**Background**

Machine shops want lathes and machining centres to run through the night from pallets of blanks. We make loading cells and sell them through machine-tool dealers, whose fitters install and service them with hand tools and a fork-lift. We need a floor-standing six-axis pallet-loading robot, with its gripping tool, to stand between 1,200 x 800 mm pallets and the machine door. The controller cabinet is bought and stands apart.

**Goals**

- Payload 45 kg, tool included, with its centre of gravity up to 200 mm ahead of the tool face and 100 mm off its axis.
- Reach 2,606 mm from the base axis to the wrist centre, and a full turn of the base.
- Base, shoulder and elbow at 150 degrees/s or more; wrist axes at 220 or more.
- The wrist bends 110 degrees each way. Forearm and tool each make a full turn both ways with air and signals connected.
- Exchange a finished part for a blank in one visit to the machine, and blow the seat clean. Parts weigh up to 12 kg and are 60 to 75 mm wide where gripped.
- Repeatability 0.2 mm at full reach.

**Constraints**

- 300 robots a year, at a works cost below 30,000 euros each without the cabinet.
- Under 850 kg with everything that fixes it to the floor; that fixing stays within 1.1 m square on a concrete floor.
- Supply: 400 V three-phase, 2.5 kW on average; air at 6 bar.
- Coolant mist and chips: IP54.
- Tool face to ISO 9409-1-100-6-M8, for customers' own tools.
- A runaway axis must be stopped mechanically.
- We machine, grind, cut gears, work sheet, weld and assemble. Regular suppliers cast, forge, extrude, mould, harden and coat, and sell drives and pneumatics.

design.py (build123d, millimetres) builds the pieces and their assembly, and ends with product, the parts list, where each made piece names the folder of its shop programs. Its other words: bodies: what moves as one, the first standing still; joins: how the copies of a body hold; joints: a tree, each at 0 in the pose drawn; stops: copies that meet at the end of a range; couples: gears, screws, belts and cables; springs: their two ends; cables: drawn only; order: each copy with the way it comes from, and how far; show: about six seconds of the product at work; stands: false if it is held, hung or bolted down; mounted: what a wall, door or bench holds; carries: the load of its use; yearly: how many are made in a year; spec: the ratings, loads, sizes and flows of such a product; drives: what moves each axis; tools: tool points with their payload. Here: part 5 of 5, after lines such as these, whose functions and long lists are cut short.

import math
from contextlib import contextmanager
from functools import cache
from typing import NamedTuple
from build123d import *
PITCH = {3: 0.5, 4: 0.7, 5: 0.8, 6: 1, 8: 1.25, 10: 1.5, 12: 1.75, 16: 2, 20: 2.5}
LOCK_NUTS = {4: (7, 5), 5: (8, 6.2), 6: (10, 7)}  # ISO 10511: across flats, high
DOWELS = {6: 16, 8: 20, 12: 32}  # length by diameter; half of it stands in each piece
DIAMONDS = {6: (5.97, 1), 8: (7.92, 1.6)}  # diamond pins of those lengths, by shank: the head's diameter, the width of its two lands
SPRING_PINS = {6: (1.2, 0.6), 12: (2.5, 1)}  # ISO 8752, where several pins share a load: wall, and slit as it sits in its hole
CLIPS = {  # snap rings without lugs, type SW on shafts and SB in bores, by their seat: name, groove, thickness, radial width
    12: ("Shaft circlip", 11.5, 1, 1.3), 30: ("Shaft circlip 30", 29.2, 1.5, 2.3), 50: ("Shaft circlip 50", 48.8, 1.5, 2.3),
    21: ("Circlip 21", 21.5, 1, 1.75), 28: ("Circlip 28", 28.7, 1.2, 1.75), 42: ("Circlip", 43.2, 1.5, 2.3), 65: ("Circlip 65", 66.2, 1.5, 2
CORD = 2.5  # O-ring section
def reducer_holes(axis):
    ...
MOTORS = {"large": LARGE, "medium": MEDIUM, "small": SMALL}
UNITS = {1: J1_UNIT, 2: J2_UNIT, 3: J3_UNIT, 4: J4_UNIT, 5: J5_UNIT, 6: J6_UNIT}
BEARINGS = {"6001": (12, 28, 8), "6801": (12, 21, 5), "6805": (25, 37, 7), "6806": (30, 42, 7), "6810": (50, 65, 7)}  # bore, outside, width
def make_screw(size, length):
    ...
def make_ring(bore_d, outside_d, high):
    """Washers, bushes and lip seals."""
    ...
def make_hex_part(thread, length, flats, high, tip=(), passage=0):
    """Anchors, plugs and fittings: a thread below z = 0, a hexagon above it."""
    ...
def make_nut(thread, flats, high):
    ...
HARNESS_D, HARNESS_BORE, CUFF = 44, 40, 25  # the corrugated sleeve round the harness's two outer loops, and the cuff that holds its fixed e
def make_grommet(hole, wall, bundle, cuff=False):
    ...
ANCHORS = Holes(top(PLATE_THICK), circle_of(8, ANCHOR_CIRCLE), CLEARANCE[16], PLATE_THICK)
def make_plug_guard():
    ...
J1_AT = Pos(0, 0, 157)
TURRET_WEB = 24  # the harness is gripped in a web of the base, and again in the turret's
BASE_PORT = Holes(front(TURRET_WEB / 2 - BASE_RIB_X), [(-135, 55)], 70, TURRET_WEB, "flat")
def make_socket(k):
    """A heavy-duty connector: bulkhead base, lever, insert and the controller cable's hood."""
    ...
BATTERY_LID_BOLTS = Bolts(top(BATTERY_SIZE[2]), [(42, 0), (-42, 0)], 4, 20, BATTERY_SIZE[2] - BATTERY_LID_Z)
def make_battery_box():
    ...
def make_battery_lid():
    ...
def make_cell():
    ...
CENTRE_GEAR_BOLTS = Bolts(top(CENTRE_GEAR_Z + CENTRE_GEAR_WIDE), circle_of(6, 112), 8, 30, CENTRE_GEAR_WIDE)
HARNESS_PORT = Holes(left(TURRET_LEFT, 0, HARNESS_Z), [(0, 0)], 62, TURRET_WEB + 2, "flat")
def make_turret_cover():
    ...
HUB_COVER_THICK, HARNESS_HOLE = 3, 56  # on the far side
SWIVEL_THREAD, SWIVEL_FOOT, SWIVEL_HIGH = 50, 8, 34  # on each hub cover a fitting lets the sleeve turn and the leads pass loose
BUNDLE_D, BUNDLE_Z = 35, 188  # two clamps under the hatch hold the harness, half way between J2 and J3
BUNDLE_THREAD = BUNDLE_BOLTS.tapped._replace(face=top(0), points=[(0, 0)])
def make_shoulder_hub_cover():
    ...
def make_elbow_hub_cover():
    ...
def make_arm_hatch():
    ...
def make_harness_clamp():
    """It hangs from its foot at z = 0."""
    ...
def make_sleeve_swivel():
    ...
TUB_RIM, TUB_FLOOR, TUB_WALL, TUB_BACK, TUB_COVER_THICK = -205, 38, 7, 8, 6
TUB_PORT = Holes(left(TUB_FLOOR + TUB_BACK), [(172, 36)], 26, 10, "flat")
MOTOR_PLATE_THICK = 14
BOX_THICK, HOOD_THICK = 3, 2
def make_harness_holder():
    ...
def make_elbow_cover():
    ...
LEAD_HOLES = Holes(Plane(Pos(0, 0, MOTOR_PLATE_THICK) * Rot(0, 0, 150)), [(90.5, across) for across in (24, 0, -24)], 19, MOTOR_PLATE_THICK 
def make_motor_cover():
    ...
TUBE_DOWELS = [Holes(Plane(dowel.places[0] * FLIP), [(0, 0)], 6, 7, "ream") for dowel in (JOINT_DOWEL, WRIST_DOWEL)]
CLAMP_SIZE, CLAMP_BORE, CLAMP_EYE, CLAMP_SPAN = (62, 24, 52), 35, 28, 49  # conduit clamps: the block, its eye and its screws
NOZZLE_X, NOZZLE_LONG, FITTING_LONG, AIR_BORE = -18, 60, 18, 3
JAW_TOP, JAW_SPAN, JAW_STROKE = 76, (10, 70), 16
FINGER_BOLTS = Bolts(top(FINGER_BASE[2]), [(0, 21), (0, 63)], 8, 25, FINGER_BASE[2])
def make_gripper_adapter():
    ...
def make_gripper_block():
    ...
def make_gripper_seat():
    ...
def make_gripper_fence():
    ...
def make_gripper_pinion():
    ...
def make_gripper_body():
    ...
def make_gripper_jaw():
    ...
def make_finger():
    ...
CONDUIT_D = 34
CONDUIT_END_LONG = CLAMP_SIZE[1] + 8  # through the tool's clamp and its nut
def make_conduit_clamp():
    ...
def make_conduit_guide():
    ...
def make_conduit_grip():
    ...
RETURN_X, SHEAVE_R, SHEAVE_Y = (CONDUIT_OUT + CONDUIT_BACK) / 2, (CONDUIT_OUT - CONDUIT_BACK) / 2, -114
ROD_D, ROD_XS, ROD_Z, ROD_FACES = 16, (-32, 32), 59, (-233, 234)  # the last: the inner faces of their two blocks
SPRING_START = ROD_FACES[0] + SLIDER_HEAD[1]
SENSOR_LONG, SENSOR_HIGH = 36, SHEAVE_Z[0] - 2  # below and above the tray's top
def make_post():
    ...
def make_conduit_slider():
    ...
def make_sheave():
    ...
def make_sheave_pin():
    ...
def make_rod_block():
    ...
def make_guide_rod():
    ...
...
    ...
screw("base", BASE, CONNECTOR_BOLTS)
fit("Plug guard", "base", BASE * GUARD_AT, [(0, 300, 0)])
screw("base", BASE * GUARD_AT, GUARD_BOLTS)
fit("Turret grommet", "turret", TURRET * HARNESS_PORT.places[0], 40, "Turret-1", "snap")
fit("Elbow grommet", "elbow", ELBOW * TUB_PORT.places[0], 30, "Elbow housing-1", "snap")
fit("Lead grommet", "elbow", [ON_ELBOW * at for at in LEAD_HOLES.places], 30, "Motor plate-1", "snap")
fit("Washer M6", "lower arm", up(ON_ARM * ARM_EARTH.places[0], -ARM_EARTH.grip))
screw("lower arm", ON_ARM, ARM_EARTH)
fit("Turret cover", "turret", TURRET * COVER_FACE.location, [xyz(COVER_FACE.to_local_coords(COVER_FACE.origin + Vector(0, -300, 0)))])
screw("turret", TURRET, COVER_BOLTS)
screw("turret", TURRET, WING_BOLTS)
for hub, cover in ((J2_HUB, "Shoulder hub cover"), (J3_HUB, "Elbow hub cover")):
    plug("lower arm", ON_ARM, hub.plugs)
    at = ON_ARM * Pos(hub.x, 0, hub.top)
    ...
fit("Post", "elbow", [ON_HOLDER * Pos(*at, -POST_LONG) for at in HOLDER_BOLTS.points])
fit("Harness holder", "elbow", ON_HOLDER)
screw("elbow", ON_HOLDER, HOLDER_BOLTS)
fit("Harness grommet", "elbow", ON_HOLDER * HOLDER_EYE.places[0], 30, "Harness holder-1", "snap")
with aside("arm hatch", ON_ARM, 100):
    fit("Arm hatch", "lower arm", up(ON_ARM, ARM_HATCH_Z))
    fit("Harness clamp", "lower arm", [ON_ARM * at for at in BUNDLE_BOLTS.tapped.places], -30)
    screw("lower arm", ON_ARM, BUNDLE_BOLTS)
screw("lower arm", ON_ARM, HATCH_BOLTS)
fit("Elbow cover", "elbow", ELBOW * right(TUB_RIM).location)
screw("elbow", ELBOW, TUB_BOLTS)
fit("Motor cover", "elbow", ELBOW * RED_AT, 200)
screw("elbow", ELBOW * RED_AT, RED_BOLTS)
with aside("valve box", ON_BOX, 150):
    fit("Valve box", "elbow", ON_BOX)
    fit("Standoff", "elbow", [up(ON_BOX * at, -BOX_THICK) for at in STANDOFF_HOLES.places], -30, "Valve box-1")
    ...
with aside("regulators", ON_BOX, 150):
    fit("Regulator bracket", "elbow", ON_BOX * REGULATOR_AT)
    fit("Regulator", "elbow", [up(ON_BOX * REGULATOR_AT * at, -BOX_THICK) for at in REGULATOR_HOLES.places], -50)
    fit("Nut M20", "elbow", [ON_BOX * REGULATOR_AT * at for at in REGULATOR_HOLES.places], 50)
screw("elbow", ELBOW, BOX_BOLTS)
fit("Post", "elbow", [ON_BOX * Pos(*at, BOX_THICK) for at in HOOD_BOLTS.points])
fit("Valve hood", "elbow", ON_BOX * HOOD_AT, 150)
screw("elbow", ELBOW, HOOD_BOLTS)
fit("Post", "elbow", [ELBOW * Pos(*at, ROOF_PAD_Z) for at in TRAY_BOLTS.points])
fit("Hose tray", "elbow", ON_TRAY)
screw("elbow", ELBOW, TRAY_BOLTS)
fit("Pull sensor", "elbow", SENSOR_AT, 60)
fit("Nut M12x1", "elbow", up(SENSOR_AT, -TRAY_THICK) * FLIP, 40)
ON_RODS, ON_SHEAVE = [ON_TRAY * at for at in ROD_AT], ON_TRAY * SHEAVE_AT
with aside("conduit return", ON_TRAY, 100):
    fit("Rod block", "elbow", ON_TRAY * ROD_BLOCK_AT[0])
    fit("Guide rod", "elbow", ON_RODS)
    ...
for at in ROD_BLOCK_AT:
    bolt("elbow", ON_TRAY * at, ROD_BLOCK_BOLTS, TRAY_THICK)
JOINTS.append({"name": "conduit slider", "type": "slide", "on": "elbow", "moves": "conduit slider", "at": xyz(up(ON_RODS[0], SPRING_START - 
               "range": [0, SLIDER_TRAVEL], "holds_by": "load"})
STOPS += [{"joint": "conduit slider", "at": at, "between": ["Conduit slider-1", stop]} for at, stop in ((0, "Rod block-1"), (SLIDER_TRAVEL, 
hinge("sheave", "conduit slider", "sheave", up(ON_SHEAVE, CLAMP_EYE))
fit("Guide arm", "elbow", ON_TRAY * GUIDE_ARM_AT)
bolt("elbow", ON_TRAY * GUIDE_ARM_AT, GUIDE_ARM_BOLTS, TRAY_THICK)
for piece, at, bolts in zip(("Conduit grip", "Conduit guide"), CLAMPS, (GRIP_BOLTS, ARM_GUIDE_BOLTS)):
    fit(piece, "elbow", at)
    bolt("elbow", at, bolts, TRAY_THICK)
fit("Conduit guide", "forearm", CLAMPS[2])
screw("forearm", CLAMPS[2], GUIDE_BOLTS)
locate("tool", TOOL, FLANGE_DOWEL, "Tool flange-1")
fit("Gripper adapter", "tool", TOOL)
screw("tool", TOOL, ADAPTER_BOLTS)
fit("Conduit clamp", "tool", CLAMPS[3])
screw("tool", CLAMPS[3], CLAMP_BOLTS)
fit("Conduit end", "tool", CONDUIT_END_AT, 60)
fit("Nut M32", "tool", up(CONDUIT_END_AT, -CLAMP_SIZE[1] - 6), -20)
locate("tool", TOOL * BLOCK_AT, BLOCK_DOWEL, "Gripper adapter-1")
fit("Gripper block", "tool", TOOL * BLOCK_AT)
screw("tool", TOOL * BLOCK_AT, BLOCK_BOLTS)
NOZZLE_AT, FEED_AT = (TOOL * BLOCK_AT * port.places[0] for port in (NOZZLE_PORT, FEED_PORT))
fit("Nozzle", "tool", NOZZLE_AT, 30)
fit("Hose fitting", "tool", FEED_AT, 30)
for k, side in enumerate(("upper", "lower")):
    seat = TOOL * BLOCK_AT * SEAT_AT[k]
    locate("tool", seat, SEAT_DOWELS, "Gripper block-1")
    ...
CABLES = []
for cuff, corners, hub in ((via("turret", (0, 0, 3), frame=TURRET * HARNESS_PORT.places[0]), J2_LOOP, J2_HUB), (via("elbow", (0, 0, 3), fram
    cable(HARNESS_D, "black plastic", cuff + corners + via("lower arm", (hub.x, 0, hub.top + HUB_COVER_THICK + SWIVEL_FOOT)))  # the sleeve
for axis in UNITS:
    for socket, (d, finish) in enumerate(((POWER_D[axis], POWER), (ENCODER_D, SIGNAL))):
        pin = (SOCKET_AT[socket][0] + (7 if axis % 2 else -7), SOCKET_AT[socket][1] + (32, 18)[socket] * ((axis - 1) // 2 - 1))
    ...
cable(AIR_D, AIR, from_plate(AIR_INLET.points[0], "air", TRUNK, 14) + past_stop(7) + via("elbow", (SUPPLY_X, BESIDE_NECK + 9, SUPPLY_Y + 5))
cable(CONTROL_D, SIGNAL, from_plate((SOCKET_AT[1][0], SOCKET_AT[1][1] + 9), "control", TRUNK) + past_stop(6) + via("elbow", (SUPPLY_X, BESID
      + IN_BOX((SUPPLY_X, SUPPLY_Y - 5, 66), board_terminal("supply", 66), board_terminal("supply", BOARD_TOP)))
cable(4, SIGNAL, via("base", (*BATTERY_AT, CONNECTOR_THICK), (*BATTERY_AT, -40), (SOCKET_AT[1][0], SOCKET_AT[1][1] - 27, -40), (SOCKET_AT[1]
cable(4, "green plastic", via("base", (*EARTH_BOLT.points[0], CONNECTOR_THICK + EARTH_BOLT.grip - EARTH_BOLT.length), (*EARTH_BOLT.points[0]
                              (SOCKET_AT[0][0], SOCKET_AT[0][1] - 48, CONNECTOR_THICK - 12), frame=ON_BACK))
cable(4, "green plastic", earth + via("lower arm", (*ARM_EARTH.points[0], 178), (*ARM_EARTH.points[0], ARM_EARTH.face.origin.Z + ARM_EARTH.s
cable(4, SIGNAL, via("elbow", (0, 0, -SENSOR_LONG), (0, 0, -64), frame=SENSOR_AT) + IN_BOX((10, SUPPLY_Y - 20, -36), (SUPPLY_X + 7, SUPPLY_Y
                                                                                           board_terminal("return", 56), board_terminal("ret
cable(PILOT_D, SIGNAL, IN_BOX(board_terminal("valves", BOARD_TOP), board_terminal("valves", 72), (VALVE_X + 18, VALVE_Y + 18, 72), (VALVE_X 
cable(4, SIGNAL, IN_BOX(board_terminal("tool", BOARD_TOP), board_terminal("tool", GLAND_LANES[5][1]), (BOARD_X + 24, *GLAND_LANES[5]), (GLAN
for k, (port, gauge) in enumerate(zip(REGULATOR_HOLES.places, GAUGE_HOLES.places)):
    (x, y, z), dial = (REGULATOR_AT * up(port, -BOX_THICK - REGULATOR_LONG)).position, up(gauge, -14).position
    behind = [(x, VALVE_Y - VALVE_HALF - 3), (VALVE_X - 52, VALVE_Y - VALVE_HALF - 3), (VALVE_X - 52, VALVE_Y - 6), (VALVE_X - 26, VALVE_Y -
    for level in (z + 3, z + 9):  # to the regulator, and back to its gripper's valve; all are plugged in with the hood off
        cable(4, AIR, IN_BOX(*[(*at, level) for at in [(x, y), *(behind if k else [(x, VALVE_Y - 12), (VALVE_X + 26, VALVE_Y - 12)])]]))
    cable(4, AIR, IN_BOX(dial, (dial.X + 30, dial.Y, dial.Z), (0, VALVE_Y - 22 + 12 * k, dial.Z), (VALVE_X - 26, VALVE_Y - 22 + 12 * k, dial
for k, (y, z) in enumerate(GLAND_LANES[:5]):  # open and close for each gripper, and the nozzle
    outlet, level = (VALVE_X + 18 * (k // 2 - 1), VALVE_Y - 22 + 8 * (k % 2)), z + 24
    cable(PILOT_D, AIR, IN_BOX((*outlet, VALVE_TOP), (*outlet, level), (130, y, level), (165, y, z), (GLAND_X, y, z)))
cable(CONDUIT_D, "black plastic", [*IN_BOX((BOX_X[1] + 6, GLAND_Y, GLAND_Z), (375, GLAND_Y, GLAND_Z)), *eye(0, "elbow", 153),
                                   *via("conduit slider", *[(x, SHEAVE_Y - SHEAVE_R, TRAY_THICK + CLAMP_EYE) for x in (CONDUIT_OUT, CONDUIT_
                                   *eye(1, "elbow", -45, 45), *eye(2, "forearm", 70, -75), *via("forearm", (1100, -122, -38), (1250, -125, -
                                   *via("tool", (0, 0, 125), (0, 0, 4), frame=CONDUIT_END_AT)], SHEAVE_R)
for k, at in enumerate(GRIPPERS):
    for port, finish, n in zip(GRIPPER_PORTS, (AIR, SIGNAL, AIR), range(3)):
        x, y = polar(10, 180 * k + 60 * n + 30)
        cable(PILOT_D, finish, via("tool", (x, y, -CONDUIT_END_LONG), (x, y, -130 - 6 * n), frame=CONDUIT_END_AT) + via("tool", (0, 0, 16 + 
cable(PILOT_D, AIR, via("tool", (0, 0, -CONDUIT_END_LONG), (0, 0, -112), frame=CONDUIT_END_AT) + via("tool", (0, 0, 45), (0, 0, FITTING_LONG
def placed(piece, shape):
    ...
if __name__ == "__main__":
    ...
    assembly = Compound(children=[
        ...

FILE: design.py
        *placed("Signal connector", make_socket(1)),  # Signal connector
        *placed("Battery box", make_battery_box()),  # Battery box
        *placed("Battery lid", make_battery_lid()),  # Battery lid
        *placed("Cell", make_cell()),  # Cell
        *placed("Air inlet", make_hex_part(12, 14, 17, 8, ((14, 30),), 6)),  # Air inlet
        *placed("Nut M12", make_nut(12, 18, 6)),  # Nut M12
        *placed("Washer M6", make_ring(6.4, 12, 1.6)),  # Washer M6
        *placed("Lock nut M6", make_nut(6, *LOCK_NUTS[6])),  # Lock nut M6
        *placed("Plug guard", make_plug_guard()),  # Plug guard
        *placed("Turret grommet", make_grommet(HARNESS_PORT.d, TURRET_WEB, HARNESS_BORE, cuff=True)),  # Turret grommet
        *placed("Elbow grommet", make_grommet(TUB_PORT.d, TUB_BACK, 19)),  # Elbow grommet
        *placed("Lead grommet", make_grommet(LEAD_HOLES.d, MOTOR_PLATE_THICK, 16)),  # Lead grommet
        *placed("Turret cover", make_turret_cover()),  # Turret cover
        *placed("Shoulder hub cover", make_shoulder_hub_cover()),  # Shoulder hub cover
        *placed("Harness grommet", make_grommet(HARNESS_HOLE, HUB_COVER_THICK, HARNESS_BORE, cuff=True)),  # Harness grommet
        *placed("Elbow hub cover", make_elbow_hub_cover()),  # Elbow hub cover
        *placed("Harness holder", make_harness_holder()),  # Harness holder
        *placed("Arm hatch", make_arm_hatch()),  # Arm hatch

        *placed("Harness clamp", make_harness_clamp()),  # Harness clamp
        *placed("Sleeve swivel", make_sleeve_swivel()),  # Sleeve swivel
        *placed("Nut M50", make_nut(SWIVEL_THREAD, 60, 8)),  # Nut M50
        *placed("Elbow cover", make_elbow_cover()),  # Elbow cover
        *placed("Motor cover", make_motor_cover()),  # Motor cover
        *placed("Valve box", make_valve_box()),  # Valve box
        *placed("Standoff", make_ring(3, *STANDOFF)),  # Standoff
        *placed("Valve board", make_valve_board()),  # Valve board
        *placed("Valve block", make_valve_block()),  # Valve block
        *placed("Silencer", make_hex_part(12, 12, 17, 6, ((15, 34),))),  # Silencer
        *placed("Lock nut M4", make_nut(4, *LOCK_NUTS[4])),  # Lock nut M4
        *placed("Gauge", make_gauge()),  # Gauge
        *placed("Nut M10", make_nut(10, 16, 5)),  # Nut M10
        *placed("Conduit gland", make_conduit_gland()),  # Conduit gland
        *placed("Nut M32", make_nut(32, 41, 6)),  # Nut M32
        *placed("Box grommet", make_grommet(SUPPLY_HOLE.d, BOX_THICK, 19)),  # Box grommet
        *placed("Post", make_post()),  # Post
        *placed("Valve hood", make_valve_hood()),  # Valve hood
        *placed("Regulator bracket", make_regulator_bracket()),  # Regulator bracket
        *placed("Regulator", make_regulator()),  # Regulator
        *placed("Nut M20", make_nut(20, 30, 10)),  # Nut M20
        *placed("Hose tray", make_hose_tray()),  # Hose tray
        *placed("Rod block", make_rod_block()),  # Rod block
        *placed("Guide rod", make_guide_rod()),  # Guide rod
        *placed("Conduit slider", make_conduit_slider()),  # Conduit slider
        *placed("Sheave", make_sheave()),  # Sheave
        *placed("Sheave pin", make_sheave_pin()),  # Sheave pin
        *placed("Pull sensor", make_hex_part(12, SENSOR_LONG, 17, 4, ((12, SENSOR_HIGH),))),  # Pull sensor
        *placed("Nut M12x1", make_nut(12, 18, 6)),  # Nut M12x1
        *placed("Return spring", make_return_spring()),  # Return spring
        *placed("Guide arm", make_guide_arm()),  # Guide arm
        *placed("Lock nut M5", make_nut(5, *LOCK_NUTS[5])),  # Lock nut M5
        *placed("Conduit clamp", make_conduit_clamp()),  # Conduit clamp
        *placed("Conduit guide", make_conduit_guide()),  # Conduit guide
        *placed("Conduit grip", make_conduit_grip()),  # Conduit grip
        *placed("Gripper adapter", make_gripper_adapter()),  # Gripper adapter
        *placed("Conduit end", make_conduit_end()),  # Conduit end
        *placed("Gripper block", make_gripper_block()),  # Gripper block
        *placed("Nozzle", make_hex_part(8, 8, 12, 6, ((6, NOZZLE_LONG),), AIR_BORE)),  # Nozzle
        *placed("Hose fitting", make_hex_part(10, 10, 14, 6, ((11, FITTING_LONG),), AIR_BORE)),  # Hose fitting
        *placed("Gripper seat", make_gripper_seat()),  # Gripper seat
        *placed("Gripper fence", make_gripper_fence()),  # Gripper fence
        *placed("Gripper body", make_gripper_body()),  # Gripper body
        *placed("Gripper jaw", make_gripper_jaw()),  # Gripper jaw
        *placed("Gripper pinion", make_gripper_pinion()),  # Gripper pinion
        *placed("Finger", make_finger()),  # Finger
        *placed("Screw M3x6", make_screw(3, 6)),  # Screw M3x6
        *placed("Screw M4x8", make_screw(4, 8)),  # Screw M4x8
        *placed("Screw M4x20", make_screw(4, 20)),  # Screw M4x20
        *placed("Screw M4x30", make_screw(4, 30)),  # Screw M4x30
        *placed("Screw M5x16", make_screw(5, 16)),  # Screw M5x16
        *placed("Screw M5x20", make_screw(5, 20)),  # Screw M5x20
        *placed("Screw M5x45", make_screw(5, 45)),  # Screw M5x45
        *placed("Screw M5x60", make_screw(5, 60)),  # Screw M5x60
        *placed("Screw M5x65", make_screw(5, 65)),  # Screw M5x65
        *placed("Screw M5x70", make_screw(5, 70)),  # Screw M5x70
        *placed("Screw M6x10", make_screw(6, 10)),  # Screw M6x10
        *placed("Screw M6x12", make_screw(6, 12)),  # Screw M6x12
        *placed("Screw M6x16", make_screw(6, 16)),  # Screw M6x16
        *placed("Screw M6x20", make_screw(6, 20)),  # Screw M6x20
        *placed("Screw M6x25", make_screw(6, 25)),  # Screw M6x25
        *placed("Screw M6x30", make_screw(6, 30)),  # Screw M6x30
        *placed("Screw M8x20", make_screw(8, 20)),  # Screw M8x20
        *placed("Screw M8x25", make_screw(8, 25)),  # Screw M8x25
        *placed("Screw M8x30", make_screw(8, 30)),  # Screw M8x30
        *placed("Screw M8x40", make_screw(8, 40)),  # Screw M8x40
        *placed("Screw M8x70", make_screw(8, 70)),  # Screw M8x70
        *placed("Screw M8x95", make_screw(8, 95)),  # Screw M8x95
        *placed("Screw M10x30", make_screw(10, 30)),  # Screw M10x30
        *placed("Screw M10x35", make_screw(10, 35)),  # Screw M10x35
        *placed("Screw M10x45", make_screw(10, 45)),  # Screw M10x45
        *placed("Screw M12x30", make_screw(12, 30)),  # Screw M12x30
        *placed("Screw M12x45", make_screw(12, 45)),  # Screw M12x45
        *placed("Screw M12x60", make_screw(12, 60)),  # Screw M12x60
        *placed("Screw M12x120", make_screw(12, 120)),  # Screw M12x120
        *placed("Screw M20x55", make_screw(20, 55)),  # Screw M20x55
    ])

# ---------------------------------------------------------------- What each piece is made of, or bought as
WHITE, BLACK, GRAPHITE, BRIGHT = "white paint", "black paint", "#262628 paint", "aluminium"
MILD, ALLOY, GEAR_STEEL, PLATE_ALU, SHEET_ALU, CAST_ALU = "mild steel S235", "steel C45", "case-hardening steel 16MnCr5", "aluminium 6061-T6", "aluminium 5052-H32", "aluminium A356"
MADE = [
    ("cast iron", GRAPHITE, ["Base"]),
    ("ductile iron", WHITE, ["Turret", "Lower arm"]),
    (CAST_ALU, WHITE, ["Turret cover", "Elbow housing", "Forearm root", "Forearm tube", "Wrist base", "Wrist head"]),
    (CAST_ALU, "#c8281e paint", ["Motor cover"]),
    (MILD, BLACK, ["Floor plate", "Plug guard"]),
    (MILD, GRAPHITE, ["Connector plate"]),
    ("structural steel S355", WHITE, ["Stop bracket"]),
    ("structural steel S355", "blackened steel", ["Stop pin"]),
    ("alloy steel 42CrMo4", WHITE, ["Stop dog"]),
    ("alloy steel 42CrMo4", "blackened steel", ["Stop post"]),
    (MILD, WHITE, ["Shoulder hub cover", "Elbow hub cover", "Arm hatch", "Harness holder"]),
    (SHEET_ALU, WHITE, ["Elbow cover", "Side cover"]),
    (SHEET_ALU, BLACK, ["Hose tray", "Guide arm"]),
    (SHEET_ALU, BRIGHT, ["Valve box", "Valve hood", "Regulator bracket"]),
    (PLATE_ALU, "black anodised", ["Motor plate", "Wrist ring", "Wrist cap", "Gripper adapter", "Gripper block", "Gripper seat", "Post", "Rod block"]),
    (PLATE_ALU, BRIGHT, ["Steady ring"]),
    (PLATE_ALU, "#d9a066 paint", ["Gripper fence"]),
    (GEAR_STEEL, "steel", ["Centre gear", "J1 pinion", "J4 wheel", "J5 wheel", "J6 wheel", "J4 pinion", "J5 pinion", "J6 pinion", "J5 side gear", "J6 side gear", "Idler"]),
    (ALLOY, "steel", ["Cable tube", "J4 shaft", "Idler pin", "Cross sleeve", "Gear spacer"]),
    (ALLOY, "blackened steel", ["Tool flange", "Finger", "Sheave pin"]),
    ("stainless steel 304", "stainless steel", ["Guide rod"]),
    ("spring steel", "blackened steel", ["Return spring"]),
    ("hardened shaft steel", "steel", ["Drive tube", "Core shaft", "Cross shaft", "Centre shaft"]),
    ("acetal (POM)", "black plastic", ["Conduit clamp", "Conduit guide", "Conduit slider", "Sheave"]),
    ("FR4", "green plastic", ["Valve board"]),
]
PIECES = {name: {"folder": name.lower().replace(" ", "_"), "material": material, "finish": finish} for material, finish, names in MADE for name in names}


def tapped(*sets):
    return [{"male": False, "d": h.d, "pitch": PITCH[h.d], "from": xyz(at.position), "to": xyz(up(at, -h.depth).position)} for h in sets if h.kind == "tap" for at in h.places]


def thread(d, pitch, start, end, male=True):
    return [{"male": male, "d": d, "pitch": pitch, "from": [0, 0, start], "to": [0, 0, end]}]


def buy(name, bought, finish, material, grams, threads=None):
    PIECES[name] = {"bought": bought, "finish": finish, "material": material, "grams": round(grams, 1), **({"threads": threads} if threads else {})}


for size, m in MOTORS.items():
    for (part, finish), kg in zip((("stator", BLACK), ("rotor", "steel"), ("bearing", "steel"), ("brake", BLACK), ("encoder", "#c8281e plastic")), m.kg):
        buy(f"{size.capitalize()} motor {part}", m.name, finish, "steel", 1000 * kg)
    buy(f"{size.capitalize()} motor plug", m.name, "black plastic", "PA6", 4 * m.plug_r)
for axis, u in UNITS.items():
    case_holes, carrier_holes = reducer_holes(axis)
    for (part, finish, threads), kg in zip((("case", BLACK, tapped(case_holes)), ("carrier", "blackened steel", tapped(carrier_holes)), ("bearing", "steel", None),
                                            ("input", "steel", tapped(CENTRE_GEAR_BOLTS.tapped.within(J1_AT)) if axis == 1 else None)), u.kg):
        buy(f"J{axis} reducer {part}", u.name, finish, "steel", 1000 * kg, threads)
for number, (d, outside, width) in BEARINGS.items():
    for side in ("inner", "outer"):
        if number in ("6806", "6810"):
            buy(f"Bearing {number} {side} ring", f"sealed ball bearing {number} 2RS {d} x {outside} x {width}", "steel", "steel", d / 2)
        else:
            PIECES[f"Bearing {number} {side} ring"] = {"bought": f"BEARING {number}"}
GRIPPER = "pneumatic rack and pinion gripper cylinder, parallel jaws, 900 N a jaw at 6 bar, with holding check valve and jaw sensor"
buy("Gripper body", GRIPPER, "#8a8468 paint", "aluminium", 2200)
buy("Gripper pinion", GRIPPER, "steel", "steel", 8)
buy("Gripper jaw", GRIPPER, "steel", "steel", 400, tapped(FINGER_BOLTS.tapped.moved(Pos(0, 0, JAW_TOP))))
buy("Anchor", "floor anchor M16 with nut", "zinc steel", "steel", 120)
buy("Lip seal", "shaft seal 70 x 90 x 10 NBR", "black rubber", "rubber NBR", 45)
buy("J4 input seal", "shaft seal 60 x 80 x 8 FKM", "black rubber", "rubber FKM", 35)
buy("J4 output seal", "shaft seal 30 x 62 x 7 FKM", "black rubber", "rubber FKM", 30)
buy("Buffer", "polyurethane buffer sleeve 35 x 48 x 30, 90 Shore A", "black rubber", "TPU", 30)
buy("Wrist pad", "polyurethane stop pad 48 x 22 x 14, 95 Shore A, with two steel sleeves for M5 screws", "black rubber", "TPU", 18)
buy("Tube bush", "cable protection bush 60 x 64 x 30 with a round lip", "black plastic", "PA6", 17)
buy("Dowel 12", "hardened dowel pin ISO 8734 12 x 32", "steel", "steel", 28)
for d, (head, _) in DIAMONDS.items():
    buy(f"Diamond pin {d}", f"hardened diamond locating pin {d} x {DOWELS[d]}, shank p6, head {head}", "steel", "steel", 0.005 * d * d * DOWELS[d])
for d, (wall, _) in SPRING_PINS.items():
    buy(f"Spring pin {d}", f"slotted spring pin ISO 8752 {d} x {DOWELS[d]}, heavy duty", "blackened steel", "spring steel", 0.024 * (d - wall) * wall * DOWELS[d])
buy("End cap", "sealing end cap 24 x 7 NBR", "black rubber", "rubber NBR", 5)
buy("Grease plug", "plug M10 with a seal under its head", "zinc steel", "steel", 11, thread(10, 1.5, 0, -8))
buy("Socket plug", "headless sealing plug M10, hexagon socket", "zinc steel", "steel", 4, thread(10, 1.5, 0, -8))
buy("Key 4", "parallel key DIN 6885 A 4 x 4 x 10", "steel", "steel", 1)
buy("Key 6", "parallel key DIN 6885 A 6 x 4 x 10", "steel", "steel", 2)
buy("Guide bush", "plain bush 12 x 20 x 15, sintered bronze", "bronze", "sintered bronze", 21)
buy("Big mitre gear", "stock mitre gear module 2, 32 teeth, hardened and ground, finished to order: keyed bore 30, stepped hub", "steel", "steel", 150)
buy("Small mitre gear", "stock mitre gear module 1.5, 26 teeth, hardened and ground, finished to order: keyed bore 12, stepped hub", "steel", "steel", 55)
for d, (name, floor, thick, band) in CLIPS.items():
    buy(name, f"circlip without lugs, snap ring {'SB' if floor > d else 'SW'} {d} x {thick}", "blackened steel", "spring steel", 0.024 * d * thick * band)
    PIECES[name]["flexible"] = True
buy("Power connector", "heavy-duty connector 24 B, keyed, 690 V, six modules: three of 3 x 40 A, two of 6 x 16 A, one of 12 x 10 A; bulkhead base and hood", "grey paint", "aluminium", 720)
buy("Signal connector", "heavy-duty connector 10 B, keyed, three modules of 25 x 4 A; bulkhead base and hood", "grey paint", "aluminium", 480)
buy("Battery box", "battery box for four C cells, 6 V, with spring contacts and threaded inserts", "black plastic", "ABS", 140, tapped(BATTERY_LID_BOLTS.tapped))
buy("Battery lid", "lid of the battery box, with its spring contacts and series links", "black plastic", "ABS", 40)
buy("Cell", "alkaline cell C 1.5 V", "steel", "steel", 68)
buy("Air inlet", "bulkhead push-in fitting M12 for 8 mm hose, 10 bar", "nickel", "brass", 35, thread(12, 1.75, 0, -14))
buy("Nut M32", "gland lock nut M32 x 1.5", "black plastic", "PA6", 4, thread(32, 1.5, 0, 6, False))
buy("Conduit gland", "conduit fitting M32 with multi-hole seal", "black plastic", "PA6", 40, thread(32, 1.5, 0, -12))
buy("Conduit end", "conduit bulkhead fitting M32 with multi-hole seal", "black plastic", "PA6", 35, thread(32, 1.5, 1 - CLAMP_SIZE[1], -CONDUIT_END_LONG))
buy("Conduit grip", f"split holder for {CONDUIT_D} corrugated conduit, ribbed", "black plastic", "PA6", 55)
buy("Pull sensor", "inductive sensor M12 x 1, 4 mm, 24 V, PNP, normally closed, with its upper nut and lead", "nickel", "brass", 30, thread(12, 1, 0, -SENSOR_LONG))
for place, hole, grams in (("Base", BASE_PORT.d, 50), ("Turret", HARNESS_PORT.d, 75), ("Harness", HARNESS_HOLE, 35), ("Elbow", TUB_PORT.d, 5), ("Lead", LEAD_HOLES.d, 3), ("Box", SUPPLY_HOLE.d, 3)):
    buy(f"{place} grommet", f"slit strain-relief grommet for a {hole} hole" + f", with a cuff for {HARNESS_D} corrugated sleeve" * (place in ("Turret", "Harness")), "black rubber", "rubber EPDM", grams)
buy("Sleeve swivel", f"split swivel fitting M50 for {HARNESS_D} corrugated sleeve, with a smooth bore", "black plastic", "PA6", 50, thread(SWIVEL_THREAD, 1.5, 0, -12))
buy("Nut M50", "gland lock nut M50 x 1.5", "black plastic", "PA6", 10, thread(SWIVEL_THREAD, 1.5, 0, 8, False))
buy("Harness clamp", f"cushioned band clamp {BUNDLE_D} with an M6 foot", "zinc steel", "steel", 30, tapped(BUNDLE_THREAD))
buy("Valve block", "valve block, three 5/2 solenoid valves 24 V 1 W with supplies of their own, main and pilot exhaust gathered in one M12 port, 8 bar", "grey plastic", "aluminium", 420, tapped(EXHAUST_PORT))
buy("Silencer", "exhaust silencer M12, sintered, with a seal under its hexagon", "brass", "brass", 25, thread(12, 1.75, 0, -12))
buy("Gauge", "pressure gauge 40 mm, 10 bar, M10 x 1", "white plastic", "brass", 60, thread(10, 1, 0, -14))
buy("Regulator", "panel pressure regulator M20 x 1.5, 0.5 to 8 bar", "dark grey plastic", "aluminium", 120, thread(20, 1.5, 0, 14))
buy("Hose fitting", "push-in fitting M10 for 5 mm hose, sealing thread, 10 bar", "nickel", "brass", 15, thread(10, 1.5, 0, -10))
buy("Nozzle", "blow-off nozzle M8, sealing thread", "brass", "brass", 20, thread(8, 1.25, 0, -8))
PIECES |= {name: {"bought": standard} for name, standard in {
    "Washer M20": "ISO7089 M20", "Washer M6": "ISO7089 M6", "Nut M10": "ISO4035 M10x1", "Nut M12": "ISO4035 M12", "Nut M12x1": "ISO4035 M12x1", "Nut M20": "ISO4035 M20x1.5", "Standoff": "STANDOFF M3x8",
    "Set screw M4x6": "ISO4026 M4x6", "Set screw M6x8": "ISO4026 M6x8", "Dowel 6": "ISO2338 6x16"}.items()}
PIECES |= {f"Screw M{size}x{length}": {"bought": f"ISO4762 M{size}x{length}", "finish": "zinc steel" if size == 5 and length < 25 else "blackened steel"} for size, length in sorted(SCREWS)}
PIECES |= {f"Lock nut M{size}": {"bought": f"ISO10511 M{size}"} for size in LOCK_NUTS}
PIECES |= {f"O-ring {d}": {"bought": f"ORING {d}x{CORD}"} for d in sorted(O_RINGS)}


def paid_out(travel):
    """The sheave rolls along the conduit's gripped run."""
    return {"conduit slider": travel, "sheave": -round(math.degrees(travel / SHEAVE_R))}


product = {
    "name": "Six-axis pallet-loading robot, 45 kg, 2,606 mm reach, with double gripper",
    "yearly": 300,
    "pieces": PIECES,
    "bodies": BODIES,
    "joins": JOINS,
    "joints": JOINTS,
    "stops": STOPS,
    "couples": COUPLES,
    "springs": [{"copy": f"Return spring-{k + 1}", "from": ["conduit slider", xyz(up(at, SPRING_START).position)], "to": ["elbow", xyz(up(at, ROD_FACES[1]).position)]} for k, at in enumerate(ON_RODS)],
    "drives": DRIVES,
    "tools": [{"on": "Tool flange-1", "at": xyz(TOOL.position), "payload_kg": 45}],

    # Electrics. The cabinet (three-phase 400 V, breaker, fuses, amplifiers, two stop contactors) is left out; its two cables plug into the base.
    #   Motor rail: 565 V DC link through the stop contactors, so 400 V between a motor's lines. Power connector -> one power lead a motor, with U, V, W, earth and two brake cores:
    #     J1, J2: 25 A (63 peak), 1.12 N m/A, back EMF 276 and 329 V at full speed (4080 and 4860 rpm); 4 x 2.5 mm2 of the 90 C kind, on 40 A contacts.
    #     J3: 12 A (32), 1 N m/A, 283 V at 4680 rpm; 4 x 1.5 mm2, on 40 A contacts. J4, J5, J6: 4 A (10), 1 N m/A, 302 V at 5000 rpm; 4 x 0.75 mm2, on 16 A contacts.
    #     Each gives its rated torque up to full speed for the seconds of a move (J2: 11.7 kW); the kW in a motor's name is what it bears for hours. A stop button opens the contactors and the brake relay.
    #   Brake rail: 24 V, 5 A from the brake relay, on the power leads; the brakes close without it.
    #   Encoder rail: 5 V, 1.5 A from the axis card, 6 V from the four cells when off. Signal connector -> one shielded lead an encoder.
    #   Tool rail: 24 V, 1 A from the I/O card. Signal connector -> control lead -> valve board (fuse, three switched outputs) -> valve block; the two jaw sensors answer through the conduit.
    #     The conduit return's sensor hangs on the same board; its output, or a broken lead, opens the controller's hold input.
    #   Air: 6 bar at the inlet -> hose -> valve block, with a regulator and gauge for each gripper -> five hoses in the conduit -> grippers and nozzle. The valves exhaust through a silencer outside the box.
    #   Earth: power connector -> stud on the base's plate -> stud in the lower arm; turret and elbow through their motors' earth cores. The cell's fence and light screen guard all pinch points.
    "cables": CABLES,
    "order": STEPS[0],
    "show": [
        {"move": {"J1": -150, "J2": 75, "J3": -5, "J5": 70}, "seconds": 1.4},
        {"move": {"J2": 108, "J3": 12, "J5": 74, "lower grip": 8}, "seconds": 0.9},
        {"move": {"lower grip": -8}, "seconds": 0.4},
        {"move": {"J1": -70, "J2": 40, "J3": -10, "J4": 60, "J5": 20, **paid_out(40)}, "seconds": 1.2},
        {"move": {"J1": 30, "J2": 70, "J3": 10, "J4": 0, "J5": 60, "J6": 180, "upper grip": 8, **paid_out(130)}, "seconds": 1.2},
        {"move": {"upper grip": -8}, "seconds": 0.4},
        {"move": {"J1": 0, "J2": 0, "J3": 0, "J5": 0, "J6": 0, **paid_out(0)}, "seconds": 1.2},
    ],
    "carries": [{"on": ["Tool flange-1"], "newtons": 441}],
    "stands": False,
    "mounted": ["Floor plate-1", *[f"Anchor-{k + 1}" for k in range(len(ANCHORS.points))]],
    "spec": {"grams": 750000, "volts": 400, "watts": 2500, "ip": 54, "mates": [["Tool flange-1", "PCD 100"]],
             "flows": [{"of": "air", "bar": 6, "in": xyz(up(FEED_AT, FITTING_LONG - 2).position), "out": xyz(up(NOZZLE_AT, NOZZLE_LONG - 2).position), "bore": AIR_BORE - 0.5}]},  # the nozzle's way; the rest is hose
}
